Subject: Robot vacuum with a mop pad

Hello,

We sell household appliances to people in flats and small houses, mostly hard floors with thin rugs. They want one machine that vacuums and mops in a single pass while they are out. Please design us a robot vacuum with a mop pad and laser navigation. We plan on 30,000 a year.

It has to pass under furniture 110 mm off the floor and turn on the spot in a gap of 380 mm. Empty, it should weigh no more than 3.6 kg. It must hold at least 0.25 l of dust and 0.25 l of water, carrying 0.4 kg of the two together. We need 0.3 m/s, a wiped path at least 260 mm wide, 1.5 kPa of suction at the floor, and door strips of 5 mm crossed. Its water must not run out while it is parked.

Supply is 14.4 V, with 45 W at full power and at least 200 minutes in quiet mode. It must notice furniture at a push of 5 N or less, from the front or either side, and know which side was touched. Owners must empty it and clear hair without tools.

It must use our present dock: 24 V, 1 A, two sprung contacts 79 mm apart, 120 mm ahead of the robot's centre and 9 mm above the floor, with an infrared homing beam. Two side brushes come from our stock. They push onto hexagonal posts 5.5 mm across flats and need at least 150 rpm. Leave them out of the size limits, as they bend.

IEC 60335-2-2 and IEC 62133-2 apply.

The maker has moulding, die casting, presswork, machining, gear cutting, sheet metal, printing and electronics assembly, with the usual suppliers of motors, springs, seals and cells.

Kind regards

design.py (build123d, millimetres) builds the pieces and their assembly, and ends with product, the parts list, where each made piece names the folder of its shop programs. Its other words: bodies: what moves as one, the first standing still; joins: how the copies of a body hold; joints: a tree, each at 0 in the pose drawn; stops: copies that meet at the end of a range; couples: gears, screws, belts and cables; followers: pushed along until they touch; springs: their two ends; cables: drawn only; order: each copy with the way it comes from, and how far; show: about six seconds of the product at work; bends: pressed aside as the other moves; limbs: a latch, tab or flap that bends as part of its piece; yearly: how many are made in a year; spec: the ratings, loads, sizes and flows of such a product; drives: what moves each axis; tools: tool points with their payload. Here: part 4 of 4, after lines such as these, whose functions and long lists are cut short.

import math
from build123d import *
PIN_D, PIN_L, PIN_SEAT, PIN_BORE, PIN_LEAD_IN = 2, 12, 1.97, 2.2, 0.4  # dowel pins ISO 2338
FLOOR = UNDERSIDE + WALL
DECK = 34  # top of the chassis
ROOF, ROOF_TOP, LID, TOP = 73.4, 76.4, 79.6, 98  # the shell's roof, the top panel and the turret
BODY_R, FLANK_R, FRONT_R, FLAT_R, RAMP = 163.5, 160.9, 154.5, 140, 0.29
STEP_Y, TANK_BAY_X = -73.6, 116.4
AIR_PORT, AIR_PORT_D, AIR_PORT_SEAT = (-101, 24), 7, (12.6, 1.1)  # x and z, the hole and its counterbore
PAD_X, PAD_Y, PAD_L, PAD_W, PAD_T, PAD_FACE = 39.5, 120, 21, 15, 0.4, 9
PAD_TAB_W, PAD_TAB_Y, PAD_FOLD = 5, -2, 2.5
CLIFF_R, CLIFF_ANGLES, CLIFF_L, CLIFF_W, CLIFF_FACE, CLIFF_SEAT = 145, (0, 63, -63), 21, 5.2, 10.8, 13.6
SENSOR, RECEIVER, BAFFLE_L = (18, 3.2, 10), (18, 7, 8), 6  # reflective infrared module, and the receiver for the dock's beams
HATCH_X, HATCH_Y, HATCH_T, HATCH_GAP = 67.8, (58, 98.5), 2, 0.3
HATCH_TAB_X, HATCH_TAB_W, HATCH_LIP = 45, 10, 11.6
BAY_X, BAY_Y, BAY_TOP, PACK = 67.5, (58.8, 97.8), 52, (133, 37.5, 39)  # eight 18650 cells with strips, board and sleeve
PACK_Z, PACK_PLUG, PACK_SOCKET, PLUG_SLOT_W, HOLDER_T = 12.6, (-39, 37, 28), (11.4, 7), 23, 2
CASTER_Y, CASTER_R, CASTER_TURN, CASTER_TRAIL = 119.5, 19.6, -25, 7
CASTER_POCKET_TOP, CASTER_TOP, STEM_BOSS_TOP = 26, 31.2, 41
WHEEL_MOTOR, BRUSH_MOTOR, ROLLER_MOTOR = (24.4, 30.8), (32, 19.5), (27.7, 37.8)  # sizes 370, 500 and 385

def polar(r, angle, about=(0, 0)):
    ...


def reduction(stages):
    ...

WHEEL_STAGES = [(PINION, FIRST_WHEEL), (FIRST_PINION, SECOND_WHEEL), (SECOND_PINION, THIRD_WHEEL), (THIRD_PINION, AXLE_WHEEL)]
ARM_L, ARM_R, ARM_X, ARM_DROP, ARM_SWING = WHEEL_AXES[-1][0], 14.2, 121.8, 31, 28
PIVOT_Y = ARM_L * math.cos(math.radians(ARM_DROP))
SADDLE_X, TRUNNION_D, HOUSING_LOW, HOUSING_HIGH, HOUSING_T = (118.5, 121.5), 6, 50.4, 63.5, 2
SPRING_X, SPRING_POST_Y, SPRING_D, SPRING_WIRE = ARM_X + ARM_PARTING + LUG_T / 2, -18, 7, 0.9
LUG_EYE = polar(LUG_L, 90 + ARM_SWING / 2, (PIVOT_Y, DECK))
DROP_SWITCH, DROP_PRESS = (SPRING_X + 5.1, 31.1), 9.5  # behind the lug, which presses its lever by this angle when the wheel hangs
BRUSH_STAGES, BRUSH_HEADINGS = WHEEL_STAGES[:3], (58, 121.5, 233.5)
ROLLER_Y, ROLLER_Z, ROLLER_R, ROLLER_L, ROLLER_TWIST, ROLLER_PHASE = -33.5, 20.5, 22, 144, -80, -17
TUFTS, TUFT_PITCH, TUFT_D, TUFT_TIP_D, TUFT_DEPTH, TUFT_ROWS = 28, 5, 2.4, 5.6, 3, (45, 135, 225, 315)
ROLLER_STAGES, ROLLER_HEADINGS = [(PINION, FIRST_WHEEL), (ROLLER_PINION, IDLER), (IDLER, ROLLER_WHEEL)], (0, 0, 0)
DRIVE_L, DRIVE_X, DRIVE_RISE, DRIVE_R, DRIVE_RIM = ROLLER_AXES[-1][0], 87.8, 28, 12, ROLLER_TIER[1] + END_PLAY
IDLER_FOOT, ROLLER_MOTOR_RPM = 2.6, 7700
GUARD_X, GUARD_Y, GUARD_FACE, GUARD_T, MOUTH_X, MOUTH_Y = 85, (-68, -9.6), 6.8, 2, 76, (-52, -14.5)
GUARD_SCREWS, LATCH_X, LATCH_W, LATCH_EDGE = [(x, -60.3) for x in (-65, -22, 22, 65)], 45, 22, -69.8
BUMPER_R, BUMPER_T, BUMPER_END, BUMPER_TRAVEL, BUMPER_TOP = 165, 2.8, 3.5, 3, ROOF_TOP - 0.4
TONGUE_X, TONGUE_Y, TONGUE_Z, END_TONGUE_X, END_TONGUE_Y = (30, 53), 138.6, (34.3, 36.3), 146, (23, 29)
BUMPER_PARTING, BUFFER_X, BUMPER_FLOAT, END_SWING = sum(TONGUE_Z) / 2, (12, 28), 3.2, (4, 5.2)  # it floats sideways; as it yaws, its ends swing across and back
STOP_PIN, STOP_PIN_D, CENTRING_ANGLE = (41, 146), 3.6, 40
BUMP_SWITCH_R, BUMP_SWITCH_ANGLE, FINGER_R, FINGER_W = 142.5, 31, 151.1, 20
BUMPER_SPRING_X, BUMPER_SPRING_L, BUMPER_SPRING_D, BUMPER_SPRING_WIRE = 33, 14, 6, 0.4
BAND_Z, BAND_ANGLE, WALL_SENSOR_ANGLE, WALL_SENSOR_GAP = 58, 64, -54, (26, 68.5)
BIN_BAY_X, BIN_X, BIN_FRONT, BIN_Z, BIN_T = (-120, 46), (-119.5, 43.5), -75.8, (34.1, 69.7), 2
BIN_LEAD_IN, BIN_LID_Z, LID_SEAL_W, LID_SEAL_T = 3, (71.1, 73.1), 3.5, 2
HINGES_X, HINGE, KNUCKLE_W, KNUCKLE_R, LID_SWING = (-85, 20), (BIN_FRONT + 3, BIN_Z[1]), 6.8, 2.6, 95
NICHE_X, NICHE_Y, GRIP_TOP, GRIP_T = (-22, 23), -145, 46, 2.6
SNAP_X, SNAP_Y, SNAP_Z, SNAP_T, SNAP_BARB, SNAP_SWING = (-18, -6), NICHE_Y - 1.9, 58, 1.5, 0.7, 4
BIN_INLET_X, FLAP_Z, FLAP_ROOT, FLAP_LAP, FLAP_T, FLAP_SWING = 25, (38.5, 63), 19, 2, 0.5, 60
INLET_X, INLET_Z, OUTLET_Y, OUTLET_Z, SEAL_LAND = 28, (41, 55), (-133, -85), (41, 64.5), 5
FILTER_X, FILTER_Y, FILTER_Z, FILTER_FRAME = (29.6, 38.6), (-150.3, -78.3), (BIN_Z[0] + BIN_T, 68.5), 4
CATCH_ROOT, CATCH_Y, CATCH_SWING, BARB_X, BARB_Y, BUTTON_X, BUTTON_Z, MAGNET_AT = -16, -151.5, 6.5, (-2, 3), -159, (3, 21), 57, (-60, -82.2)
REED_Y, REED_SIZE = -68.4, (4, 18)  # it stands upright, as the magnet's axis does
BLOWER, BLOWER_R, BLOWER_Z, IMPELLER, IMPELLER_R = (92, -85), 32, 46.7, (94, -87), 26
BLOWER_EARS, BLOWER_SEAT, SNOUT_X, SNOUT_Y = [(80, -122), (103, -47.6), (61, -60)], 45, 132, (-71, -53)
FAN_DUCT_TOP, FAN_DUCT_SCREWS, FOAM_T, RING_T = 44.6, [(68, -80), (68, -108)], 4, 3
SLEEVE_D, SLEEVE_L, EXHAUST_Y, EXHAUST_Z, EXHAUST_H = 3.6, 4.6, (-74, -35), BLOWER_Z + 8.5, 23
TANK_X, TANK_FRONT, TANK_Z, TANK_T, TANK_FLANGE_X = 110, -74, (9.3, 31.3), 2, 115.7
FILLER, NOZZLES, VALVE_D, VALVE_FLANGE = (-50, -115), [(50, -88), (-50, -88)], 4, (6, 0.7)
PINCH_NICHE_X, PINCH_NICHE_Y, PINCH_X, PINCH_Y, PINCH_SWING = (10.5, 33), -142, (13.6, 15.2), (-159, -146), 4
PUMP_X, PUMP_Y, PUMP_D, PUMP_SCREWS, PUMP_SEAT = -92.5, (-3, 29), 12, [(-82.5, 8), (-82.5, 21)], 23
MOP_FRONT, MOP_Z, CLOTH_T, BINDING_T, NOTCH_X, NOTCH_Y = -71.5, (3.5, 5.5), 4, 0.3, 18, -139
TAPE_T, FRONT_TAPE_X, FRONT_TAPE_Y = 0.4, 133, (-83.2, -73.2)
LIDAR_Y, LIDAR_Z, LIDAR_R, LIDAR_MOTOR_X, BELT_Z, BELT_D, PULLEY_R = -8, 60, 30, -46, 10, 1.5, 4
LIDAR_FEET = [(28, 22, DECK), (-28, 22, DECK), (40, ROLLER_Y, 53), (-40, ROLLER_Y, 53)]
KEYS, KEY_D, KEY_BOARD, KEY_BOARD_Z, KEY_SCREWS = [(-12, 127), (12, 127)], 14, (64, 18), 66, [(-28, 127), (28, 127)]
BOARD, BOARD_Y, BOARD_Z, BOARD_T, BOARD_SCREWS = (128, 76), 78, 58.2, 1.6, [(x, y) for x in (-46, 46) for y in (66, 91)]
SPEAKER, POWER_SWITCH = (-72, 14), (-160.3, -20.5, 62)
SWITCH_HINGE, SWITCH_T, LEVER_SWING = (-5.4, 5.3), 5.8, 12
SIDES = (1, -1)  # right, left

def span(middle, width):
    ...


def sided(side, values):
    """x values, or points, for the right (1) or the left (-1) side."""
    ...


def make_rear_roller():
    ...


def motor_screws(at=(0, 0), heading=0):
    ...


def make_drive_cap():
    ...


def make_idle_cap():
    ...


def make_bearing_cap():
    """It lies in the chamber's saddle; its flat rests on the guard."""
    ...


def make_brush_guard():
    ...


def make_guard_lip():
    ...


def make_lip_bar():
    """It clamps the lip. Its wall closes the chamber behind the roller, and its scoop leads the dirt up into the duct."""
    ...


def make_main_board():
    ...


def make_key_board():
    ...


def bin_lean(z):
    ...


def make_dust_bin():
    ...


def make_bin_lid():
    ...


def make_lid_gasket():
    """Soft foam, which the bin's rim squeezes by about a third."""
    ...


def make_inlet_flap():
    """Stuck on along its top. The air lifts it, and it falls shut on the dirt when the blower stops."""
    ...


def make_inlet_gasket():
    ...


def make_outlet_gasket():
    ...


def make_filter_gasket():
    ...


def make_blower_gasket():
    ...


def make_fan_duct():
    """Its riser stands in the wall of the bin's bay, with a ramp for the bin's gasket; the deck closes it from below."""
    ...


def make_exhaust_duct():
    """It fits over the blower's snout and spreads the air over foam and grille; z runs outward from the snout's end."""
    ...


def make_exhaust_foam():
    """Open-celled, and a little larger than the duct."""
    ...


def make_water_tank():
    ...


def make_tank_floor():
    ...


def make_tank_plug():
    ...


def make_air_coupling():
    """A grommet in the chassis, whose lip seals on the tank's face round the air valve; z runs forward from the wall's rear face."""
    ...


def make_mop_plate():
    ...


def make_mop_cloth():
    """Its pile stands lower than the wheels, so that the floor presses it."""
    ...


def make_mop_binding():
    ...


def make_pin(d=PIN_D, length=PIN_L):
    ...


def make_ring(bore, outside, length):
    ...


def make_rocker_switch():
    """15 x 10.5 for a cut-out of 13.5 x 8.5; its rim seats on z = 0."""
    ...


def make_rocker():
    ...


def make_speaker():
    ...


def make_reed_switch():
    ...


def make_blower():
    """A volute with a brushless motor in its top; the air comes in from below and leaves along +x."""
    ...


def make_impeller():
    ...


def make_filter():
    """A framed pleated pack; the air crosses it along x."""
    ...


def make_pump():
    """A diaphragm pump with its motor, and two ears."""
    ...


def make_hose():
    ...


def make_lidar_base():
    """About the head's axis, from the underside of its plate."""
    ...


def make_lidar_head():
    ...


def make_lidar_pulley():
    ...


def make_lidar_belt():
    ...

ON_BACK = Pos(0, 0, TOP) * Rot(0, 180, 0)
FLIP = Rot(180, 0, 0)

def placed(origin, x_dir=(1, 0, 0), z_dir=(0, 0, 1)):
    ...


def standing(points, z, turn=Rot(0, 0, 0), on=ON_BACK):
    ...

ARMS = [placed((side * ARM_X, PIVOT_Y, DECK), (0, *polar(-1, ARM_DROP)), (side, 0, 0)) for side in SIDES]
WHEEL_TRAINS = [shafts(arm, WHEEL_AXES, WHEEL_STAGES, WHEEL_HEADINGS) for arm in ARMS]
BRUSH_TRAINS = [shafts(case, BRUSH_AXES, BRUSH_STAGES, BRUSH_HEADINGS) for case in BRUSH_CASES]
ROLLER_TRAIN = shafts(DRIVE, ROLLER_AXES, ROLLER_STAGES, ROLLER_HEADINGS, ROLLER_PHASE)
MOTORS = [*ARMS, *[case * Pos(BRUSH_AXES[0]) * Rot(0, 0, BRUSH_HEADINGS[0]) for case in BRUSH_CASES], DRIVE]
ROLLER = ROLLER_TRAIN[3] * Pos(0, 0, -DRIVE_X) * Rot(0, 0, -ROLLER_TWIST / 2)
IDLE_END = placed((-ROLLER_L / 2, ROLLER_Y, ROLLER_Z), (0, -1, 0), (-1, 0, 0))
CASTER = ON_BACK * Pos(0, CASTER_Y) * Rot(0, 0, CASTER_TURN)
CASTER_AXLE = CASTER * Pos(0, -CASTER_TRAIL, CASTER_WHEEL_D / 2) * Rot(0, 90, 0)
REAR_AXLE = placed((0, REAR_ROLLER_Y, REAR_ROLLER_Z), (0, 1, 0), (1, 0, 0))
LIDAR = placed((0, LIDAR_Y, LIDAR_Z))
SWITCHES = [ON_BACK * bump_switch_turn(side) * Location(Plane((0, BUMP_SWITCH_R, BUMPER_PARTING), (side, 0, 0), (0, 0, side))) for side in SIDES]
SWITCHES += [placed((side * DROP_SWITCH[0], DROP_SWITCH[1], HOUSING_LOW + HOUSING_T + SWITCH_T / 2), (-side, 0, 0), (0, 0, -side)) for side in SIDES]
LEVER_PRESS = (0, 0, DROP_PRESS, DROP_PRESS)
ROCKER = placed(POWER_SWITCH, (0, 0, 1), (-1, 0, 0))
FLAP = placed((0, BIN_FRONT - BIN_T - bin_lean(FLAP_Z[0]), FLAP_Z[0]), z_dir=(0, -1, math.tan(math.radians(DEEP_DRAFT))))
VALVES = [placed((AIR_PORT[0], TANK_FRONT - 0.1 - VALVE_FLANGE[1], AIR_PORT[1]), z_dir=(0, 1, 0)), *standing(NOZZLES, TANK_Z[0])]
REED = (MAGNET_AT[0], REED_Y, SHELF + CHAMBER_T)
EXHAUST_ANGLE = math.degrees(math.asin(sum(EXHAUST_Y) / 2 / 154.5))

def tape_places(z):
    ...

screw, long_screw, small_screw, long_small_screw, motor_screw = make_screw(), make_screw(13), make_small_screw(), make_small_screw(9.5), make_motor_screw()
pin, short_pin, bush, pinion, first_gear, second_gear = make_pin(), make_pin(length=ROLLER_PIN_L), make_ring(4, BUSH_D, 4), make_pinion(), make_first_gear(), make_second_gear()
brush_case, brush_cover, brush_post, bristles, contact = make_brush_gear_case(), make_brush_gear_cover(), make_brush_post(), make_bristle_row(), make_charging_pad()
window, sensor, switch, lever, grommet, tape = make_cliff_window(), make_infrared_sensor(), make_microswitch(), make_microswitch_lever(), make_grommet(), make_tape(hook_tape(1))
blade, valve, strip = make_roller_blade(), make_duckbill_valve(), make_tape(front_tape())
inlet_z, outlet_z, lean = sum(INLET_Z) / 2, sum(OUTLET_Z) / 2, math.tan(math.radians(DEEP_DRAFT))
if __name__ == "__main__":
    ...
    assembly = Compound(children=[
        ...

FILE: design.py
        *[ROLLER * Rot(0, 0, row) * bristles for row in TUFT_ROWS],  # Bristle row
        *[ROLLER * Rot(0, 0, row) * blade for row in TUFT_ROWS],  # Roller blade
        ROLLER_TRAIN[3] * Pos(0, 0, ROLLER_L / 2 - DRIVE_X) * make_drive_cap(),  # Drive cap-1
        ROLLER * Pos(0, 0, -ROLLER_L / 2) * Rot(0, 0, -ROLLER_TWIST / 2) * FLIP * make_idle_cap(),  # Idle cap-1
        IDLE_END * Pos(0, 0, -3.6) * make_pin(3, 10),  # Roller pin-1
        IDLE_END * Pos(0, 0, 2.5) * make_bearing_cap(),  # Bearing cap-1
        IDLE_END * Pos(0, 0, 2.5) * make_ring(3.04, 6, 4),  # Roller bush-1
        ON_BACK * make_brush_guard(),  # Brush guard-1
        ON_BACK * make_guard_lip(),  # Guard lip-1
        ON_BACK * make_lip_bar(),  # Lip bar-1
        *[place * small_screw for place in standing(GUARD_SCREWS, GUARD_FACE + GUARD_T - 0.1, FLIP)],  # Guard screw

        ON_BACK * make_dust_bin(),  # Dust bin-1
        ON_BACK * make_bin_lid(),  # Bin lid-1
        placed((0, 0, BIN_LID_Z[0] - LID_SEAL_T)) * make_lid_gasket(),  # Lid gasket-1
        *[placed((x - PIN_L / 2, *HINGE), (0, 1, 0), (1, 0, 0)) * pin for x in HINGES_X],  # Lid pin
        FLAP * make_inlet_flap(),  # Inlet flap-1
        ON_BACK * make_filter(),  # Filter-1
        placed((FILTER_X[1] - 0.1, sum(FILTER_Y) / 2, sum(FILTER_Z) / 2), (0, 1, 0), (1, 0, 0)) * make_filter_gasket(),  # Filter gasket-1
        placed((*MAGNET_AT, BIN_Z[0] + BIN_T)) * make_pin(6, 3),  # Bin magnet-1
        placed((0, BIN_FRONT - bin_lean(inlet_z), inlet_z), z_dir=(0, 1, -lean)) * make_inlet_gasket(),  # Inlet gasket-1
        placed((BIN_X[1] - bin_lean(outlet_z), sum(OUTLET_Y) / 2, outlet_z), (0, 1, 0), (1, 0, -lean)) * make_outlet_gasket(),  # Outlet gasket-1
        ON_BACK * make_fan_duct(),  # Fan duct-1
        *[place * small_screw for place in standing(FAN_DUCT_SCREWS, FAN_DUCT_TOP)],  # Duct screw
        placed((*IMPELLER, FAN_DUCT_TOP)) * make_blower_gasket(),  # Blower gasket-1
        ON_BACK * make_blower(),  # Blower-1
        placed((*IMPELLER, BLOWER_Z)) * make_impeller(),  # Impeller-1
        *[place * grommet for place in standing(BLOWER_EARS, BLOWER_SEAT)],  # Blower grommet
        *[place * make_ring(3, SLEEVE_D, SLEEVE_L) for place in standing(BLOWER_EARS, BLOWER_SEAT)],  # Blower sleeve
        *[place * long_screw for place in standing(BLOWER_EARS, BLOWER_SEAT + SLEEVE_L)],  # Blower screw
        placed((SNOUT_X, 0, EXHAUST_Z), (0, 1, 0), (1, 0, 0)) * make_exhaust_duct(),  # Exhaust duct-1
        placed((*polar(154.5 - FOAM_T / 2, EXHAUST_ANGLE), EXHAUST_Z), (*polar(1, EXHAUST_ANGLE + 90), 0), (*polar(1, EXHAUST_ANGLE), 0)) * make_exhaust_foam(),  # Exhaust foam-1

        ON_BACK * make_water_tank(),  # Water tank-1
        ON_BACK * make_tank_floor(),  # Tank floor-1
        placed((*FILLER, TANK_Z[1])) * make_tank_plug(),  # Tank plug-1
        *[place * valve for place in VALVES],  # Duckbill valve
        REAR_AXLE * make_rear_roller(),  # Rear roller-1
        REAR_AXLE * Pos(0, 0, -PIN_L / 2) * pin,  # Rear axle-1
        ON_BACK * make_mop_plate(),  # Mop plate-1
        *[place * tape for place in tape_places(MOP_Z[0] + TAPE_T)],  # Hook tape
        *[place * tape for place in tape_places(MOP_Z[0])],  # Loop tape
        placed((0, 0, MOP_Z[0] + TAPE_T)) * strip,  # Front hook tape-1
        placed((0, 0, MOP_Z[0])) * strip,  # Front loop tape-1
        placed((0, 0, MOP_Z[0] - CLOTH_T)) * make_mop_cloth(),  # Mop cloth-1
        placed((0, 0, MOP_Z[0] - CLOTH_T - BINDING_T)) * make_mop_binding(),  # Mop binding-1
        placed((AIR_PORT[0], STEP_Y, AIR_PORT[1]), z_dir=(0, 1, 0)) * make_air_coupling(),  # Air coupling-1
        ON_BACK * make_hose(),  # Hose-1
        ON_BACK * make_pump(),  # Pump-1
        *[place * small_screw for place in standing(PUMP_SCREWS, PUMP_SEAT + 1.6)],  # Pump screw

        LIDAR * make_lidar_base(),  # Lidar base-1
        LIDAR * make_lidar_head(),  # Lidar head-1
        LIDAR * Pos(LIDAR_MOTOR_X, 0) * make_lidar_pulley(),  # Lidar pulley-1
        LIDAR * make_lidar_belt(),  # Lidar belt-1
        *[placed((x, y, z + 2)) * screw for x, y, z in LIDAR_FEET],  # Lidar screw
        placed((0, BOARD_Y, BOARD_Z)) * make_main_board(),  # Main board-1
        *[place * small_screw for place in standing(BOARD_SCREWS, BOARD_Z + BOARD_T)],  # Board screw
        placed((0, KEYS[0][1], KEY_BOARD_Z)) * make_key_board(),  # Key board-1
        *[place * small_screw for place in standing(KEY_SCREWS, KEY_BOARD_Z, FLIP)],  # Key board screw
        placed((*SPEAKER, ROOF)) * make_speaker(),  # Speaker-1
        placed(REED) * make_reed_switch(),  # Reed switch-1
        ROCKER * make_rocker_switch(),  # Main switch-1
        ROCKER * make_rocker(),  # Main switch rocker-1
    ])


# Sockets of the main board: place from its middle, and pins
SOCKETS = {
    "right wheel": (59, -24, 6), "right lift": (59, -10, 2), "right brush": (59, -1, 2), "right cliff": (59, 9, 4), "wall sensor": (59, 21, 4),
    "left wheel": (-59, -24, 6), "left lift": (-59, -10, 2), "left cliff": (-59, 0, 4), "left brush": (-59, 11, 2), "speaker": (-59, 21, 2),
    "roller": (46, -28.5, 2), "blower": (23, -33, 4), "lidar": (-1, -33, 5), "bin": (-12, -33, 2), "pump": (-19.5, -33, 2), "switch": (-28.5, -24.5, 2), "pack": (-40, -24.5, 3),
    "right bumper": (50, 33, 2), "dock": (42.5, 33, 2), "dock sensor": (32.5, 33, 4), "front cliff": (21, 33, 4), "keys": (-38.8, 33, 4), "left bumper": (-50, 33, 2),
}
SOCKET_SERIES = (dict.fromkeys(SOCKETS, "PH") | dict.fromkeys(("right lift", "left lift", "right bumper", "left bumper", "bin"), "ZH")
                 | {"speaker": "PicoBlade", "pump": "GH", "dock": "EH", "blower": "EH", "roller": "XH", "pack": "VH", "switch": "VH"})
# Pitch, and where the wires leave the mated plug: how high, and how far behind the pins. The large plugs lie flat, to clear the roof
PLUG_SIZES = {"PicoBlade": (1.25, 5.7, 0), "GH": (1.25, 7.3, 0), "ZH": (1.5, 5.6, 0), "PH": (2, 8, 0), "EH": (2.5, 8.1, 0), "XH": (2.5, 3.4, 11.5), "VH": (3.96, 5, 19)}
WIRE_Z = ROOF - 2.3  # where the wires arch over into the upright plugs
SOCKET_EDGE, KEY_SOCKET = 59, (-17, -5.5)
CORE_COLOURS = ("red", "black", "yellow", "white", "green", "blue")


def at(x, y, z):
    return [-x, y, TOP - z]


def way(x, y, z):
    return [-x, y, -z]


def spot(place, *point):
    return list((place * Pos(*point)).position)


def copies(name, *numbers):
    return [f"{name}-{n}" for n in numbers]


def each(name, count, start=1):
    return copies(name, *range(start, start + count))


def axis_of(place, sign=1):
    return [sign * v for v in Plane(place).z_dir]


def hinge(name, on, place, **more):
    return {"name": name, "type": "hinge", "on": on, "moves": name, "at": list(place.position), "axis": axis_of(place), **more}


def put(names, come, travel, **more):
    return {"put": [names] if isinstance(names, str) else names, "from": come, "travel": travel, **more}


def group(name, first, *steps):
    return {"group": name, "steps": [{"put": [first] if isinstance(first, str) else first}, *steps]}


def core(points, d, finish, body="frame"):
    """A wire through points of the upright robot; only its first end may move."""
    path = [Vector(p) for p in points]
    legs = [(b - a).normalized() for a, b in zip(path, path[1:])]
    ways = [legs[0], *[(a + b).normalized() for a, b in zip(legs, legs[1:-1])], legs[-1], legs[-1]]
    return {"d": d, "finish": finish, "through": [[body if k == 0 else "frame", at(*p), way(*w)] for k, (p, w) in enumerate(zip(path, ways))]}


def pin_of(socket, k):
    """The last two points of a wire: where it enters the plug, and the socket's pin."""
    (x, y, pins), (pitch, height, behind) = SOCKETS[socket], PLUG_SIZES[SOCKET_SERIES[socket]]
    along, top = pitch * (k - (pins - 1) / 2), BOARD_Z + BOARD_T
    x, y = (x, y + along) if abs(x) == SOCKET_EDGE else (x + along, y)
    return [(x, BOARD_Y + y - behind, top + height), (x, BOARD_Y + y, top + height if behind else top)]


def lead(socket, points, d=1, body="frame", apart=None):
    """The cores of a lead, side by side from its part to its socket; apart is the step between them at the part's terminals."""
    pins, path = SOCKETS[socket][2], [Vector(p) for p in points]
    across, steps = Vector(pin_of(socket, 1)[0]) - Vector(pin_of(socket, 0)[0]), []
    for before, after in reversed(list(zip([path[0], *path], [*path[1:], Vector(pin_of(socket, (pins - 1) / 2)[0])]))):
        normal = (after - before).cross(Vector(0, 0, 1))
        if normal.length > 0.4 * (after - before).length:
            across = normal * math.copysign(1, normal.dot(across))
        steps.insert(0, across.normalized() * d)
    if apart:
        steps[0] = Vector(apart) * math.copysign(1, Vector(apart).dot(steps[1]))
    return [core([*[p + step * (k - (pins - 1) / 2) for p, step in zip(path, steps)], *pin_of(socket, k)], d, f"{CORE_COLOURS[k]} rubber", body) for k in range(pins)]


def made(name, material, finish, **more):
    return {name: {"folder": name.lower().replace(" ", "_"), "material": material, "finish": finish, **more}}


def bought(names, label, finish=None, material=None, grams=None, **more):
    entry = {"bought": label, "finish": finish, "material": material, "grams": grams, **more}
    return {name: {key: value for key, value in entry.items() if value} for name in names.split(", ")}


def motor(name, label, grams, shaft_grams):
    threads = [{"male": False, "d": 2.5, "pitch": 0.45, "from": [x, y, 0], "to": [x, y, -3]} for x, y in motor_screws()]
    return bought(name, label, "zinc steel", "steel", grams, threads=threads) | bought(f"{name} shaft", label, "steel", "steel", shaft_grams)


def gear_train(name, on, places, stages, driven):
    """Hinges for motor and idlers, and the meshes from the output back to the motor."""
    joints = [f"{name} motor", *[f"{name} gear {k}" for k in range(1, len(stages))], name]
    return ([hinge(joint, on, place) for joint, place in zip(joints, places)],
            [{"follows": joints[k], "drive": joints[k + 1], "ratio": -stages[k][1][1] / stages[k][0][1], "between": driven[k:k + 2]} for k in reversed(range(len(stages)))],
            {joint: [gear] for joint, gear in zip(joints, driven)})


BLACK, WHITE, TURQUOISE, SMOKE, NATURAL = "#1b1b1d plastic", "#f1f1ee plastic", "#27aed6 plastic", "#4a4a48 plastic", "#f4f0e2 plastic"
ABOVE, BELOW, BEHIND, AHEAD, RIGHT, LEFT = way(0, 0, 1), way(0, 0, -1), way(0, -1, 0), way(0, 1, 0), way(1, 0, 0), way(-1, 0, 0)
ACETAL = "acetal (POM)"

pieces = {}
for entry in [
    *[made(name, "ABS", BLACK) for name in ("Chassis", "Battery hatch", "Bumper", "Bumper rim", "Right wheel housing", "Left wheel housing", "Right arm", "Left arm", "Arm cover", "Wheel hub",
                                            "Brush gear case", "Brush gear cover", "Roller chamber", "Roller gear case", "Roller gear cover", "Fan duct", "Exhaust duct", "Lip bar", "Bearing cap")],
    *[made(name, "ABS", WHITE) for name in ("Upper shell", "Top panel", "Turret cap")],
    *[made(name, "ABS", TURQUOISE) for name in ("Brush guard", "Roller core", "Drive cap", "Idle cap")],
    *[made(name, "ABS", SMOKE) for name in ("Dust bin", "Bin lid", "Mop plate")], *[made(name, "ABS", "#262627 plastic") for name in ("Water tank", "Tank floor")],
    *[made(name, ACETAL, NATURAL) for name in ("First gear", "Roller first gear", "Third gear", "Brush gear", "Roller gear")],
    *[made(name, "PA6", NATURAL) for name in ("Second gear", "Axle gear", "Idler gear")],
    made("Caster body", ACETAL, TURQUOISE), made("Caster wheel", "PA6", BLACK), made("Rear roller", ACETAL, BLACK),
    made("Bumper window", "PC", "#3b2440 plastic"), made("Cliff window", "PC", "#55524e plastic"),
    made("Tyre", "TPE", "#8b8a85 rubber"), made("Air coupling", "TPE", "grey rubber"),
    made("Keypad", "silicone", "grey rubber"), made("Tank plug", "silicone", "#27aed6 rubber"), made("Guard lip", "silicone", "#3a3a3a rubber"),
    made("Inlet flap", "rubber", "black rubber"), bought("Roller blade", "extruded EPDM wiper strip 12 x 5, punched", "#4c4f4f rubber", "rubber", 2.7),
    *[made(name, "foam", "dark grey foam") for name in ("Inlet gasket", "Outlet gasket", "Lid gasket", "Filter gasket", "Blower gasket", "Exhaust foam")],
    made("Mop cloth", "fabric", "#3f9fba fabric"), bought("Mop binding", "woven polyester binding tape", "#3f9fc6 fabric", "fabric", 1),
    made("Charging pad", "brass C260", "nickel", set=True), made("Pinion", "brass C360", "brass"),
    *[made(name, "cold-heading steel C10C", "nickel") for name in ("Wheel axle", "Brush post", "Caster stem")],
    made("Wheel spring", "spring steel", "zinc steel"), made("Bumper spring", "stainless steel 304", "stainless steel"),
    made("Main board", "FR4", "green"), made("Key board", "FR4", "green"),
    bought("Hatch screw, Turret screw, Housing screw, Chamber screw, Lidar screw", "TAPPING 2.9x9.5"), bought("Shell screw, Blower screw", "TAPPING 2.9x13", "blackened steel"),
    bought("Arm screw, Roller drive screw, Duct screw, Pump screw, Board screw, Key board screw", "TAPPING 2.2x6.5"), bought("Rim screw, Guard screw", "TAPPING 2.2x6.5", "blackened steel"),
    bought("Brush drive screw", "TAPPING 2.2x9.5"), bought("Motor screw", "ISO7045 M2.5x4"),  # with a locking patch
    bought("Caster clip", "DIN6799 3.2"), bought("Bin magnet", "MAGNET 6x3"),
    bought("Lid pin", "hinge pin 2 x 12, knurled at one end", "steel", "steel", 0.3),
    bought("Arm pin, Brush pin, Rear axle", "ISO2338 2x12"), bought("Roller drive pin", "ISO2338 2x10"), bought("Caster axle", "ISO2338 2x28"), bought("Roller pin", "ISO2338 3x10"),
    bought("Bearing inner ring, Bearing outer ring", "BEARING 6800"),
    *[bought(name, f"sintered bronze bush {size}", "bronze", "sintered bronze", grams) for name, size, grams in (("Axle bush", "4 x 8 x 4", 1), ("Brush bush", "4 x 8 x 8", 2), ("Roller bush", "3 x 6 x 4", 0.6))],
    motor("Wheel motor", "brushed DC motor 370, 12 V, 6000 rpm, flatted shaft, with Hall encoder", 58, 2.5),
    motor("Brush motor", "brushed DC motor 500, 12 V, 3600 rpm, flatted shaft", 46, 0.6),
    motor("Roller motor", f"brushed DC motor 385, 12 V, {ROLLER_MOTOR_RPM} rpm, flatted shaft", 76, 1.1),
    *[bought(name, "brushless blower motor 14.4 V 25 W, 2 kPa, with driver", finish, "pbt", grams) for name, finish, grams in (("Blower", BLACK, 130), ("Impeller", WHITE, 25))],
    *[bought(name, "triangulating lidar unit 5 V 2 W, with motor and belt", finish, material, grams, flexible=name == "Lidar belt") for name, finish, material, grams in (
        ("Lidar base", BLACK, "ABS", 105), ("Lidar head", BLACK, "ABS", 60), ("Lidar pulley", NATURAL, "acetal", 2), ("Lidar belt", "black rubber", "rubber", 1))],
    bought("Battery pack", "lithium-ion pack 4S2P 18650, 14.4 V 5.2 Ah, with protection board and thermistor", "#2c62b8 plastic", "cells in a sleeve", 400),
    *[bought(f"Pack {half}", f"keyed latching {kind}, 3 poles, 3 mm pitch, 8 A", "black plastic", "pa66", 1) for half, kind in (("plug", "plug"), ("socket", "panel socket"))],
    bought("Duckbill valve", "silicone duckbill check valve 4 x 5, opens at 2 kPa", "white rubber", "silicone", 0.1),  # the full tank's head is 0.25 kPa
    bought("Pump", "diaphragm air pump 5 V 0.5 W", "zinc steel", "steel", 15),  # it draws room air, and pushes it into the tank to meter the water out
    bought("Hose", "silicone hose 3 x 5", "white rubber", "silicone", 1, tube=5),
    *[bought(name, "hinge-lever microswitch 12.8 x 5.8, 30 V 1 A", finish, material, grams) for name, finish, material, grams in (
        ("Microswitch", "black plastic", "pbt", 0.5), ("Microswitch lever", "stainless steel", "stainless steel 301", 0.1))],
    bought("Main switch, Main switch rocker", "rectangular rocker switch 15 x 10.5, cut-out 13.5 x 8.5, 1-pole, 6 A", "black plastic", "pa66", 1),
    bought("Infrared sensor", "reflective infrared sensor module 3.3 V, with switched emitter and plug", "black plastic", "pbt", 2),
    bought("Dock receiver", "twin 38 kHz infrared receiver module 3.3 V, with baffle and plug", "black plastic", "pbt", 2), bought("Reed switch", "reed switch in a flat case", "black plastic", "ABS", 1),
    bought("Speaker", "mylar speaker 28 mm, 8 ohm 1 W", "zinc steel", "steel", 5.5), bought("Filter", "pleated HEPA filter in an ABS frame, with mesh prefilter", WHITE, "ABS", 14),
    bought("Blower grommet", "rubber damping grommet 5.4 x 3.6", "black rubber", "rubber", 0.2), bought("Blower sleeve", "spacer sleeve 3 x 3.6 x 4.6", "brass", "brass", 0.1),
    bought("Hook tape, Loop tape", "hook-and-loop fastener, die-cut pair", "black plastic", "PA6", 0.6),
    bought("Front hook tape, Front loop tape", "hook-and-loop fastener, strip of 10", "black plastic", "PA6", 0.9),
    bought("Bristle row", "nylon bristle tufts 0.15, stapled", "#161616 fabric", "nylon bristle", 3, flexible=True),
]:
    pieces |= entry

bodies = {
    "frame": ["Chassis-1"],
    "bumper": ["Bumper-1", "Bumper window-1", "Bumper rim-1", *each("Rim screw", 10)],
    "caster": ["Caster body-1", "Caster stem-1", "Caster clip-1", "Caster axle-1"], "caster wheel": ["Caster wheel-1"],
    "bin": ["Dust bin-1", "Filter-1", "Filter gasket-1", "Bin magnet-1", "Inlet gasket-1", "Outlet gasket-1", "Inlet flap-1", *each("Lid pin", 2)], "bin lid": ["Bin lid-1", "Lid gasket-1"],
    "tank": ["Water tank-1", "Tank floor-1", "Tank plug-1", *each("Duckbill valve", 3), "Rear axle-1", "Mop plate-1", *each("Hook tape", 2), *each("Loop tape", 2), "Front hook tape-1", "Front loop tape-1",
             "Mop cloth-1", "Mop binding-1"], "rear roller": ["Rear roller-1"],
    "blower": ["Impeller-1"], "lidar": ["Lidar head-1"], "lidar motor": ["Lidar pulley-1"], "main switch": ["Main switch rocker-1"],
}
YAW_TRAVEL = 1
BUMPER_YAW = math.degrees(math.asin(YAW_TRAVEL / STOP_PIN[0]))
joints = [
    {"name": "bumper", "type": "turn-slide", "on": "frame", "moves": "bumper", "at": at(0, STOP_PIN[1], BUMPER_PARTING), "axis": BEHIND, "about": ABOVE,
     "range": {"slide": [0, BUMPER_TRAVEL], "turn": [-BUMPER_YAW, BUMPER_YAW]}, "after": {"bumper.slide": YAW_TRAVEL}},
    {"name": "bin", "type": "slide", "on": "frame", "moves": "bin", "at": at(-40, -110, BIN_Z[0]), "axis": BEHIND, "range": [0, 100], "comes_out": True, "after": {"bin catch": CATCH_SWING}},
    {"name": "tank", "type": "slide", "on": "frame", "moves": "tank", "at": at(0, -92, TANK_Z[1]), "axis": BEHIND, "range": [0, 100], "comes_out": True, "after": {"right blade": PINCH_SWING, "left blade": PINCH_SWING}},
    {"name": "bin lid", "type": "hinge", "on": "bin", "moves": "bin lid", "at": at(sum(HINGES_X) / 2, *HINGE), "axis": LEFT, "range": [0, LID_SWING], "holds_by": ["lid snap", "Dust bin-1"], "lifted": True,
     "after": {"bin catch": CATCH_SWING, "bin": 100, "lid snap": SNAP_SWING}},
    hinge("caster", "frame", CASTER * Pos(0, 0, CASTER_TOP)), hinge("caster wheel", "caster", CASTER_AXLE), hinge("rear roller", "tank", REAR_AXLE),
    hinge("blower", "frame", placed((*IMPELLER, BLOWER_Z + 19))), hinge("lidar", "frame", LIDAR * Pos(0, 0, BELT_Z)), hinge("lidar motor", "frame", LIDAR * Pos(LIDAR_MOTOR_X, 0, 0)),
    hinge("main switch", "frame", ROCKER * Pos(0, 0, 0.5) * Rot(90, 0, 0), range=[0, 20], holds_by=["Main switch-1", "Main switch rocker-1"]),
]
couples = [{"follows": "lidar motor", "drive": "lidar", "between": ["Lidar pulley-1", "Lidar head-1"], "belt": "Lidar belt-1"}]
drives = [{"joint": "blower", "by": ["Blower-1", "Impeller-1"], "rated": 0.011, "peak": 0.02, "speed": 96000},
          {"joint": "lidar", "by": ["Lidar base-1", "Lidar pulley-1"], "rated": 0.004, "peak": 0.02, "speed": 2160},
          {"joint": "roller", "by": ["Roller motor-1", "Roller motor shaft-1"], "rated": 0.05, "peak": 0.12, "speed": ROLLER_MOTOR_RPM * 6 / reduction(ROLLER_STAGES)}]  # cut off at 1.8 A
stops = [{"joint": "bumper.slide", "at": end, "between": ["Bumper-1", "Chassis-1"]} for end in (0, BUMPER_TRAVEL)]
stops.append({"joint": "bin lid", "at": LID_SWING, "between": ["Bin lid-1", "Dust bin-1"]})
limbs = [{"name": "bin catch", "of": "Bin lid-1", "box": [[CATCH_ROOT, -170, GRIP_TOP], [BUTTON_X[1] + 0.5, CATCH_Y + 0.5, ROOF_TOP]],
          "at": at(CATCH_ROOT, CATCH_Y - 5, sum(BIN_LID_Z) / 2), "axis": AHEAD, "range": [0, CATCH_SWING]},
         {"name": "lid snap", "of": "Bin lid-1", "box": [[SNAP_X[0] - 0.5, CATCH_Y + 1, GRIP_TOP], [SNAP_X[1] + 0.5, NICHE_Y + 1, BIN_LID_Z[0] - 0.1]],
          "at": at(sum(SNAP_X) / 2, SNAP_Y - SNAP_T / 2, BIN_LID_Z[0]), "axis": LEFT, "range": [0, SNAP_SWING]},
         {"name": "inlet flap", "of": "Inlet flap-1", "box": [[-INLET_X, -1, -1], [INLET_X, FLAP_ROOT, 1]], "at": spot(FLAP, 0, FLAP_ROOT, FLAP_T / 2), "axis": LEFT, "range": [0, FLAP_SWING]}]
followers, springs, cables, modules = [], [], [], []
joins = [[a, b, how] for how, pairs in {
    "press": [("Caster stem-1", "Caster body-1"), ("Tank plug-1", "Water tank-1"), ("Exhaust foam-1", "Exhaust duct-1"),
              *[(pin, "Dust bin-1") for pin in each("Lid pin", 2)], *zip(each("Duckbill valve", 3), ("Water tank-1", "Tank floor-1", "Tank floor-1")),
              ("Hose-1", "Air coupling-1"), ("Hose-1", "Pump-1"), ("Roller pin-1", "Idle cap-1"),
              ("Roller bush-1", "Bearing cap-1"), ("Bearing inner ring-1", "Roller gear-1"), ("Bearing outer ring-1", "Roller gear case-1"),
              *[(row, "Roller core-1") for row in each("Bristle row", 4)],  # each tuft is driven into its hole with a staple
              *[(pin, "Roller gear case-1") for pin in each("Roller drive pin", 2)]],
    "glue": [("Top panel-1", "Upper shell-1"), ("Bumper window-1", "Bumper-1"), ("Speaker-1", "Upper shell-1"), ("Reed switch-1", "Roller chamber-1"), ("Inlet gasket-1", "Dust bin-1"),
             ("Bin magnet-1", "Dust bin-1"), ("Drive cap-1", "Roller core-1"), ("Idle cap-1", "Roller core-1"), ("Filter gasket-1", "Filter-1"), *[(window, "Chassis-1") for window in each("Cliff window", 3)],
             *zip(each("Pinion", 5), [*each("Wheel motor shaft", 2), *each("Brush motor shaft", 2), "Roller motor shaft-1"]),  # the flat drives; retaining compound keeps it on
             ("Outlet gasket-1", "Dust bin-1"), ("Blower gasket-1", "Fan duct-1"), ("Exhaust duct-1", "Blower-1"), *zip(each("Infrared sensor", 3), each("Cliff window", 3)),
             ("Infrared sensor-4", "Upper shell-1"), ("Dock receiver-1", "Upper shell-1"), *[(tape, "Mop plate-1") for tape in (*each("Hook tape", 2), "Front hook tape-1")],
             ("Lid gasket-1", "Bin lid-1"), ("Inlet flap-1", "Dust bin-1"), ("Pack socket-1", "Chassis-1"), *[(blade, "Roller core-1") for blade in each("Roller blade", 4)]],
    "snap": [("Pack plug-1", "Pack socket-1"), ("Brush guard-1", "Chassis-1"), ("Mop plate-1", "Tank floor-1"), ("Caster axle-1", "Caster body-1"), ("Rear axle-1", "Tank floor-1"), ("Main switch-1", "Upper shell-1"), ("Air coupling-1", "Chassis-1")],
    "weld": [("Tank floor-1", "Water tank-1")],
    "sew": [(part, "Mop cloth-1") for part in ("Mop binding-1", *each("Loop tape", 2), "Front loop tape-1")],
    "stake": [(contact, "Chassis-1") for contact in each("Charging pad", 2)],  # its tabs are folded over
}.items() for a, b in pairs]


def motor_steps(case, name, n, train, out):
    """The motor goes onto the case from behind, then its screws and its pinion from the front."""
    return [put([f"{name}-{n}", f"{name} shaft-{n}"], [-v for v in out], 20), put(each("Motor screw", 2, 2 * train - 1), out, 25), put(f"Pinion-{train}", out, 25)]

for n, (side, hand) in enumerate(zip(SIDES, ("right", "left")), 1):
    arm, housing, out, name = f"{hand.title()} arm-1", f"{hand.title()} wheel housing-1", way(side, 0, 0), f"{hand} arm"
    inward, arm_pins, bushes, brush_pins = way(-side, 0, 0), each("Arm pin", 3, 3 * n - 2), each("Axle bush", 2, 2 * n - 1), each("Brush pin", 2, 2 * n - 1)
    wheel_gears = [f"Pinion-{n}", f"First gear-{n}", f"Second gear-{n}", f"Third gear-{n}", f"Axle gear-{n}"]
    brush_gears = [f"Pinion-{n + 2}", f"First gear-{n + 2}", f"Second gear-{n + 2}", f"Brush gear-{n}"]
    joints.append({"name": name, "type": "hinge", "on": "frame", "moves": name, "at": spot(ARMS[n - 1], 0, 0, 8), "axis": LEFT, "range": [0, ARM_SWING]})
    for hinges, meshes, parts in (gear_train(f"{hand} wheel", name, WHEEL_TRAINS[n - 1], WHEEL_STAGES, wheel_gears), gear_train(f"{hand} brush", "frame", BRUSH_TRAINS[n - 1], BRUSH_STAGES, brush_gears)):
        joints, couples, bodies = joints + hinges, couples + meshes, bodies | parts
    bodies[name] = [arm, f"Arm cover-{n}", f"Wheel motor-{n}", *each("Arm screw", 3, 3 * n - 2), *each("Motor screw", 2, 2 * n - 1), *arm_pins, *bushes]
    bodies[f"{hand} wheel"] += [f"Wheel axle-{n}", f"Wheel hub-{n}", f"Tyre-{n}"]
    bodies[f"{hand} wheel motor"].append(f"Wheel motor shaft-{n}")
    bodies[f"{hand} brush"].append(f"Brush post-{n}")
    bodies[f"{hand} brush motor"].append(f"Brush motor shaft-{n}")
    drives += [{"joint": f"{hand} wheel", "by": [f"Wheel motor-{n}", f"Wheel motor shaft-{n}"], "rated": 0.12, "peak": 0.4, "speed": 6000 * 6 / reduction(WHEEL_STAGES)},  # limited to 0.65 A
               {"joint": f"{hand} brush", "by": [f"Brush motor-{n}", f"Brush motor shaft-{n}"], "rated": 0.03, "peak": 0.12, "speed": 3600 * 6 / reduction(BRUSH_STAGES)}]
    stops += [{"joint": name, "at": end, "between": [arm, housing]} for end in (0, ARM_SWING)]
    for k, lever, presser in ((n, f"{hand} bumper switch", "Bumper-1"), (n + 2, f"{hand} lift switch", arm)):
        bodies[lever] = [f"Microswitch lever-{k}"]
        joints.append(hinge(lever, "frame", SWITCHES[k - 1] * Pos(SWITCH_HINGE) * FLIP, range=[-LEVER_PRESS[k - 1], LEVER_SWING - LEVER_PRESS[k - 1]]))
        followers.append({"joint": lever, "between": [f"Microswitch lever-{k}", presser], "toward": -1})
    limbs.append({"name": f"{hand} blade", "of": "Tank floor-1", "box": [[min(xs := sided(side, (PINCH_X[0] - 1, PINCH_X[1] + 2))), PINCH_Y[0] - 1, TANK_Z[0] + 0.1], [max(xs), PINCH_Y[1] + 1, DECK]],
                  "at": at(side * sum(PINCH_X) / 2, sum(PINCH_Y) / 2, TANK_Z[0]), "axis": way(0, -side, 0), "range": [0, PINCH_SWING]})
    springs += [{"copy": f"Wheel spring-{n}", "from": ["frame", at(side * SPRING_X, SPRING_POST_Y, LUG_EYE[1])], "to": [name, at(side * SPRING_X, *LUG_EYE)]},
                {"copy": f"Bumper spring-{n}", "from": ["bumper", at(side * BUMPER_SPRING_X, TONGUE_Y, BUMPER_PARTING)], "to": ["frame", at(side * BUMPER_SPRING_X, TONGUE_Y - BUMPER_SPRING_L, BUMPER_PARTING)]}]
    joins += [[a, b, "press"] for a, b in [
        (f"Axle gear-{n}", f"Wheel axle-{n}"), (f"Wheel hub-{n}", f"Wheel axle-{n}"), (f"Tyre-{n}", f"Wheel hub-{n}"),
        (f"Brush gear-{n}", f"Brush post-{n}"), (f"Brush bush-{n}", f"Brush gear cover-{n}"),
        *[(part, arm) for part in arm_pins + bushes], *[(pin, f"Brush gear case-{n}") for pin in brush_pins]]]
    joins += [[f"Microswitch-{n}", "Chassis-1", "glue"], [f"Microswitch-{n + 2}", housing, "glue"]]
    modules += [
        group(f"{hand} wheel", f"Wheel hub-{n}", put(f"Tyre-{n}", out, 25), put(f"Wheel axle-{n}", inward, 35)),
        group(name, arm, put(bushes[0], inward, 10), put(bushes[1], out, 20), *motor_steps(arm, "Wheel motor", n, n, out), put(arm_pins, out, 20), put(f"@{hand} wheel", inward, 30),
              *[put(gear, out, 20) for gear in wheel_gears[1:]], put(f"Arm cover-{n}", out, 15), put(each("Arm screw", 3, 3 * n - 2), out, 15)),
        group(f"{hand} brush cover", f"Brush gear cover-{n}", put(f"Brush bush-{n}", BELOW, 12), put(f"Brush post-{n}", BELOW, 20), put(f"Brush gear-{n}", ABOVE, 12)),
        group(f"{hand} brush drive", f"Brush gear case-{n}", *motor_steps(f"Brush gear case-{n}", "Brush motor", n, n + 2, BELOW), put(brush_pins, BELOW, 15),
              *[put(gear, BELOW, 15) for gear in brush_gears[1:3]], put(f"@{hand} brush cover", BELOW, 15)),
        group(f"{hand} housing", housing, put([f"Microswitch-{n + 2}", f"Microswitch lever-{n + 2}"], ABOVE, 15)),
        put(f"@{name}", ABOVE, 90), {"put": [f"@{hand} housing"], "path": [way(0, *polar(10.5, 90 + ARM_SWING / 2)), way(0, 0, 45)]}, put(each("Housing screw", 3, 3 * n - 2), ABOVE, 40),
        put(f"Wheel spring-{n}", ABOVE, 15), put(f"@{hand} brush drive", ABOVE, 60), put(each("Brush drive screw", 3, 3 * n - 2), ABOVE, 40), put([f"Microswitch-{n}", f"Microswitch lever-{n}"], ABOVE, 25)]
    tabs = [Vector(at(*spot(MOTORS[n + 1], x, 0, -BRUSH_MOTOR[1] - 3))) for x in span(0, 0.7 * BRUSH_MOTOR[0])]
    brush_y, cliff_y = (BOARD_Y + SOCKETS[f"{hand} {part}"][1] for part in ("brush", "cliff"))
    lift_x, lift_y, lift_z = DROP_SWITCH[0], DROP_SWITCH[1] - 5, HOUSING_LOW + HOUSING_T + SWITCH_T / 2
    cables += [
        *lead(f"{hand} wheel", sided(side, [(ARM_X - WHEEL_MOTOR[1] - 2.2, PIVOT_Y + 2, DECK + 9), (84, PIVOT_Y + 2, DECK + 9), (76, 51, 52), (72, 54, 65), (64, 54, WIRE_Z)]), body=name),
        *lead(f"{hand} lift", sided(side, [(lift_x, lift_y, lift_z), (lift_x + 1, lift_y - 4, lift_z + 1), (137, 21, 64), (134, 25, 70), (118, 38, 70), (90, 66, 67), (64, 68, WIRE_Z)]), apart=(10.2, 0, 0)),
        *lead(f"{hand} brush", [(tabs[0] + tabs[1]) / 2, (tabs[0] + tabs[1]) / 2 + (0, 0, 6), (side * 73, brush_y, 67), (side * 64, brush_y, WIRE_Z)], apart=tabs[1] - tabs[0]),
        *lead(f"{hand} cliff", sided(side, [(*polar(CLIFF_R, 27), 25.8), (*polar(CLIFF_R, 27), 28), (125, 76, 40), (112, 82, 60), (90, cliff_y, 69), (64, cliff_y, WIRE_Z)])),
        *lead(f"{hand} bumper", sided(side, [*[(*polar(BUMP_SWITCH_R - k, 90 - BUMP_SWITCH_ANGLE), z) for k, z in ((5, BUMPER_PARTING), (7.5, BUMPER_PARTING + 1))], (66, 114, 44), (57, 115.5, 49), (51, 119.5, 55), (50, 120, 65), (50, 116, WIRE_Z)]),
              apart=(*polar(10.2, -side * BUMP_SWITCH_ANGLE), 0)),
        core(sided(side, [(PAD_X + 9, PAD_Y + PAD_TAB_Y, FLOOR + PAD_T), (PAD_X + 9, PAD_Y + PAD_TAB_Y, 16), (43, 118, 30), (42, 120, 50), (42, 120, 60)])
             + ([(43, 119.5, 66), (43, 115.5, WIRE_Z)] if side > 0 else [(-30, 124, 63), (0, 126, 63), (36, 124, 63), (41, 119.5, 67), (41, 115.5, WIRE_Z)]) + pin_of("dock", 2 - n), 1.2, f"{CORE_COLOURS[2 - n]} rubber")]

roller_gears = ["Pinion-5", "Roller first gear-1", "Idler gear-1", "Roller gear-1"]
hinges, meshes, parts = gear_train("roller", "frame", ROLLER_TRAIN, ROLLER_STAGES, roller_gears)
joints, couples, bodies = joints + hinges, couples + meshes, bodies | parts
bodies["roller"] += ["Bearing inner ring-1", "Drive cap-1", "Roller core-1", "Idle cap-1", "Roller pin-1", *each("Bristle row", 4), *each("Roller blade", 4)]
bodies["roller motor"].append("Roller motor shaft-1")

# Rails: the pack gives 14.4 V and 5 A at most, through its protection, a fuse and the main switch. The dock gives 24 V 1 A through the pads to a charger chip,
#   which by itself holds 16.8 V and 1 A, reads the pack's thermistor and wakes a flat pack; it feeds the pack's side of the switch.
#   A converter, fed from pack or dock, gives 5 V 1 A for lidar (switched), pump and amplifier, and a regulator 3.3 V 0.5 A for processor, radio, encoders and sensors.
# Wheel motors (limited to 0.65 A) and encoders: two bridges, six-core leads. Brush motors (0.6 A), pump and lidar motor: a low-side switch each.
# Roller motor: a low-side switch (cut off at 1.8 A) and a resettable fuse that trips at 2.2 A.
# Blower (1.8 A): its own driver, with supply, speed and tacho cores. Lidar: 5 V, ground, data and two motor cores.
# Cliff and wall sensors: supply, ground, the emitter's pulses and the signal. Dock receiver: supply, ground, left and right.
# Bumper, lift and bin switches and keys: inputs of the processor. The main switch cuts all drives.
# The pack's lead has a loop, so that the pack lies beside its bay while it is plugged in; the five leads of the shell have loops, so that it stands 90 open while they are.
PACK_X, PACK_FACE, FLAT_Z = PACK_PLUG[0], sum(BAY_Y) / 2 - PACK[1] / 2, BOARD_Z + BOARD_T + PLUG_SIZES["VH"][1]
cables += [
    *[core([(PACK_X + 3 * (k - 1), y, z) for y, z in [(PACK_FACE, 41), (55, 42), (49, 51), (40, 52), (36, 45), (42, 38), (52, 37), (57.5, 32.5), (55, PACK_PLUG[2]), (PACK_PLUG[1] + 15, PACK_PLUG[2])]],
           1.6, f"{CORE_COLOURS[k]} rubber") for k in range(3)],
    *lead("pack", [(PACK_X, y, z) for y, z in [(PACK_PLUG[1] - 7, PACK_PLUG[2]), (26, PACK_PLUG[2]), (20, 35), (22, 48), (23, 58), (28, FLAT_Z)]], 1.6, apart=(3, 0, 0)),
    *lead("switch", [(POWER_SWITCH[0] + 16.5, POWER_SWITCH[1], POWER_SWITCH[2] + 2.5), (-140, POWER_SWITCH[1], 65), (-130, -26, 69), (-112, -42, 66), (-92, -54, 58), (-78, -42, 54), (-84, -12, 52),
                     (-88, 20, 56), (-72, 33, 62), (-52, 24, 68.5), (-36, 21, 68.5), (-28.5, 27, FLAT_Z)], 1.6, apart=(0, 0, 5)),
    *lead("roller", [(47, 5.4, 41.2), (43, 5.4, 43), (42, 16, 53), (46, 26, 61), (46, 33, 63.2)], 1.4, apart=(0, *polar(0.7 * ROLLER_MOTOR[0], DRIVE_RISE))),
    *lead("blower", [(IMPELLER[0] - 6, IMPELLER[1] + 14, BLOWER_Z + 23.8), (IMPELLER[0] - 6, IMPELLER[1] + 20, BLOWER_Z + 23.8), (70, -35, 66), (50, 10, 67), (26, 32, 68), (23, 40, WIRE_Z)], 1.2),
    *lead("lidar", [(-1, LIDAR_Y + LIDAR_R + 2, 63), (-1, 28, 63), (-1, 34, 67), (-1, 40, WIRE_Z)]),
    *lead("pump", [(PUMP_X, PUMP_Y[1], AIR_PORT[1] + 3), (PUMP_X, PUMP_Y[1] + 1, AIR_PORT[1] + 4), (-84, 28, 36), (-55, 30, 44), (-23, 32, 54), (-19.5, 35, 65), (-19.5, 40, WIRE_Z)]),
    *lead("bin", [(*REED[:2], REED[2] + REED_SIZE[1]), (*REED[:2], REED[2] + REED_SIZE[1] + 3), (-62, -62, 53), (-66, -48, 54), (-68, -25, 52), (-62, 12, 50), (-44, 28, 54), (-15, 31, 58), (-12, 35, 66), (-12, 40, WIRE_Z)]),
    *lead("speaker", [(SPEAKER[0] - 9, SPEAKER[1], ROOF - 2.6), (SPEAKER[0] - 9, SPEAKER[1], 68.5), (-84, 4, 64), (-82, -28, 64), (-89, -37, 64), (-95, -28, 63), (-94, 20, 62), (-84, 60, 62), (-75, 94, 63), (-70, 99, 68), (-64, 99, WIRE_Z)]),
    *lead("front cliff", [(0, CLIFF_R, 25.8), (0, CLIFF_R, 36), (8, 138, 42), (19, 122, 56), (21, 117, 63), (21, 115, 69.5)]),
    *lead("dock sensor", [(0, FRONT_R - BAFFLE_L - RECEIVER[2], ROOF - 3.5), (0, 138.5, 68.5), (-3, 139, 58), (-22, 140, 50), (-38, 134, 46), (-28, 129, 44), (10, 130, 46), (32, 130, 53), (38, 124, 63), (37, 118.5, 69), (33, 115, WIRE_Z)]),
    *lead("wall sensor", [(*polar(FRONT_R - 14, 90 + WALL_SENSOR_ANGLE), ROOF - 1.6), (*polar(FRONT_R - 18, 90 + WALL_SENSOR_ANGLE), ROOF - 2), (100, 68, 63), (95, 36, 60), (87, 20, 60), (79, 36, 60), (80, 70, 61),
                          (77, 94, 63), (71, 99, 68), (64, 99, WIRE_Z)]),
    *lead("keys", [(KEY_SOCKET[0], KEYS[0][1] + KEY_SOCKET[1], KEY_BOARD_Z), (KEY_SOCKET[0], KEYS[0][1] + KEY_SOCKET[1], 57), (-10, 123, 52), (16, 126, 53), (24, 132, 56), (14, 135, 58), (-26, 133, 56), (-38, 126, 60), (-39, 120, 67), (-38.8, 115.5, WIRE_Z)]),
]

order = [
    {"put": ["Chassis-1"]}, put(each("Charging pad", 2), BELOW, 15), put(each("Cliff window", 3), ABOVE, 30), put(each("Infrared sensor", 3), ABOVE, 30),
    group("caster", "Caster body-1", put("Caster stem-1", BELOW, 45), group("caster wheel", "Caster wheel-1", put("Caster axle-1", axis_of(CASTER_AXLE), 30)), put("@caster wheel", BELOW, 25)),
    put("@caster", BELOW, 45), put("Caster clip-1", [-v for v in Plane(CASTER).x_dir], 8),
    *modules,
    group("roller drive", "Roller gear case-1", put(["Bearing inner ring-1", "Bearing outer ring-1"], LEFT, 10), *motor_steps("Roller gear case-1", "Roller motor", 1, 5, RIGHT),
          put(each("Roller drive pin", 2), RIGHT, 15), *[put(gear, RIGHT, 20) for gear in roller_gears[1:]], put("Roller gear cover-1", RIGHT, 10), put(each("Roller drive screw", 3), RIGHT, 10)),
    group("roller chamber", "Roller chamber-1", put("@roller drive", RIGHT, 50), put(each("Roller drive screw", 2, 4), RIGHT, 15), put("Reed switch-1", ABOVE, 20)),
    put("@roller chamber", ABOVE, 70), put(each("Chamber screw", 4), ABOVE, 50),
    put("Air coupling-1", BEHIND, 14), put("Pump-1", ABOVE, 40), put(each("Pump screw", 2), ABOVE, 40), put("Hose-1", ABOVE, 40),
    put("Fan duct-1", ABOVE, 40), put(each("Duct screw", 2), ABOVE, 30), put("Blower gasket-1", ABOVE, 30),
    group("blower", ["Blower-1", "Impeller-1"], put(each("Blower grommet", 3), ABOVE, 10), put(each("Blower sleeve", 3), ABOVE, 10), put("Exhaust duct-1", RIGHT, 10), put("Exhaust foam-1", RIGHT, 25)),
    put("@blower", ABOVE, 30), put(each("Blower screw", 3), ABOVE, 30),
    put(["Lidar base-1", "Lidar head-1", "Lidar pulley-1", "Lidar belt-1"], ABOVE, 45), put(each("Lidar screw", 4), ABOVE, 65),
    put("Pack socket-1", ABOVE, 40), put("Main board-1", ABOVE, 30), put(each("Board screw", 4), ABOVE, 30),
    group("bumper", "Bumper-1", put("Bumper window-1", ABOVE, 25), put(each("Bumper spring", 2), BEHIND, 10)), put("@bumper", ABOVE, 70),
    group("top", "Upper shell-1", put("Keypad-1", ABOVE, 10), put("Top panel-1", ABOVE, 10), put("Turret cap-1", ABOVE, 15), put(each("Turret screw", 3), BELOW, 60),
          put(["Key board-1", "Speaker-1", "Infrared sensor-4", "Dock receiver-1"], BELOW, 60), put(each("Key board screw", 2), BELOW, 55), put(["Main switch-1", "Main switch rocker-1"], LEFT, 25)),
    put("@top", ABOVE, 90), put(each("Shell screw", 8), BELOW, 40), put("Bumper rim-1", BELOW, 20), put(each("Rim screw", 10), BELOW, 15),
    group("bearing cap", "Bearing cap-1", put("Roller bush-1", RIGHT, 8)),
    # The blades are wound on along the helix. The tufts go in one by one, each along its hole; a row has no single way in
    group("roller", "Roller core-1", {"put": each("Roller blade", 4), "in_place": "wound"}, {"put": each("Bristle row", 4), "in_place": "threaded"}, put("Drive cap-1", RIGHT, 10), put("Idle cap-1", LEFT, 10), put("Roller pin-1", LEFT, 12), put("@bearing cap", LEFT, 10)),
    {"put": ["@roller"], "path": [way(-4.8, 0, 0), way(0, 0, -50)]},
    group("guard", "Brush guard-1", put("Guard lip-1", ABOVE, 20), put("Lip bar-1", ABOVE, 20), put(each("Guard screw", 4), BELOW, 12)),
    {"put": ["@guard"], "turn": {"at": at(0, GUARD_Y[1] + 0.3, FLOOR), "axis": RIGHT, "angle": 30}, "path": [way(0, -2.6, -1.2), way(0, 0, -30)]},
    {"put": ["Pack plug-1"], "path": [way(0, 32, 0), way(0, 0, -40)]}, put("Battery pack-1", BELOW, 50),
    {"put": ["Battery hatch-1"], "turn": {"at": at(0, HATCH_Y[0], HATCH_LIP + 0.1), "axis": LEFT, "angle": 8}, "path": [way(0, 2.2, -0.3), way(0, 0, -20)]}, put(each("Hatch screw", 2), BELOW, 20),
    group("filter", "Filter-1", put("Filter gasket-1", RIGHT, 8)),
    group("bin lid", "Bin lid-1", put("Lid gasket-1", BELOW, 20)),
    group("bin", "Dust bin-1", {"put": ["Inlet flap-1"], "path": [way(0, -3, 0), way(0, 0, 35)]}, put("@filter", ABOVE, 40), put("Bin magnet-1", ABOVE, 40), put("@bin lid", ABOVE, 25),
          put("Lid pin-1", LEFT, 15), put("Lid pin-2", RIGHT, 15), put("Inlet gasket-1", AHEAD, 8), put("Outlet gasket-1", RIGHT, 8)), put("@bin", BEHIND, 100),
    group("cloth", "Mop cloth-1", put("Mop binding-1", BELOW, 8), put([*each("Loop tape", 2), "Front loop tape-1"], ABOVE, 8)),
    group("mop", "Mop plate-1", put([*each("Hook tape", 2), "Front hook tape-1"], BELOW, 8), put("@cloth", BELOW, 8)),
    group("rear roller", "Rear roller-1", put("Rear axle-1", RIGHT, 12)),
    group("tank floor", "Tank floor-1", put(each("Duckbill valve", 2, 2), ABOVE, 10)),
    group("tank", "Water tank-1", put("@tank floor", BELOW, 30), put("Duckbill valve-1", AHEAD, 10), put("Tank plug-1", ABOVE, 10), put("@rear roller", BELOW, 15), put("@mop", BELOW, 25)),
    put("@tank", BEHIND, 105),
]


def cleaning(turns, left, bump=0, yaw=0, **more):
    return {"right wheel": -turns, "left wheel": left, "right brush": -1.6 * turns, "left brush": 1.6 * turns, "roller": -3 * turns, "lidar": 2 * turns, "blower": -5 * turns, "caster wheel": -2.5 * turns,
            "rear roller": -5 * turns, "inlet flap": FLAP_SWING, "bumper.slide": bump, "bumper.turn": yaw, **more}


product = {
    "name": "Robot vacuum and mop with laser navigation",
    "yearly": 30000,
    "pieces": pieces, "bodies": bodies, "joins": joins, "joints": joints, "stops": stops, "couples": couples, "followers": followers, "limbs": limbs, "springs": springs,
    "bends": [["Outlet gasket-1", "Fan duct-1"]],  # it rides up the riser's ramp
    "drives": drives, "cables": cables, "order": order,
    "tools": [{"on": "Water tank-1", "at": at(0, -112, sum(TANK_Z) / 2), "payload_kg": 0.4}],  # water and dust
    "show": [
        {"move": {"right arm": ARM_SWING, "left arm": ARM_SWING, "caster": -CASTER_TURN}, "seconds": 0.8},
        {"move": cleaning(360, 360), "seconds": 1.8, "steady": True},
        {"move": cleaning(420, 420, BUMPER_TRAVEL), "seconds": 0.4, "steady": True},
        {"move": cleaning(640, 200, caster=90 - CASTER_TURN), "seconds": 1.2, "steady": True},
        {"move": cleaning(840, 400, caster=-CASTER_TURN), "seconds": 1, "steady": True},
        {"move": cleaning(900, 460, YAW_TRAVEL, -BUMPER_YAW), "seconds": 0.4, "steady": True},
        {"move": {"right arm": 0, "left arm": 0, "bumper.slide": 0, "bumper.turn": 0, "inlet flap": 0}, "seconds": 0.7},
    ],
    "spec": {"size": [2 * BUMPER_R, BUMPER_R + BODY_R, None], "grams": 3200, "volts": 14.4, "watts": 45,
             "flows": [{"of": "air", "in": at(0, ROLLER_Y - 15, FLOOR), "out": at(*polar(BODY_R - 1.5, EXHAUST_ANGLE), EXHAUST_Z), "open": {"inlet flap": FLAP_SWING}},
                       {"of": "water", "in": at(*FILLER, 20), "out": at(*NOZZLES[0], MOP_Z[0] + 0.5)}]},
}
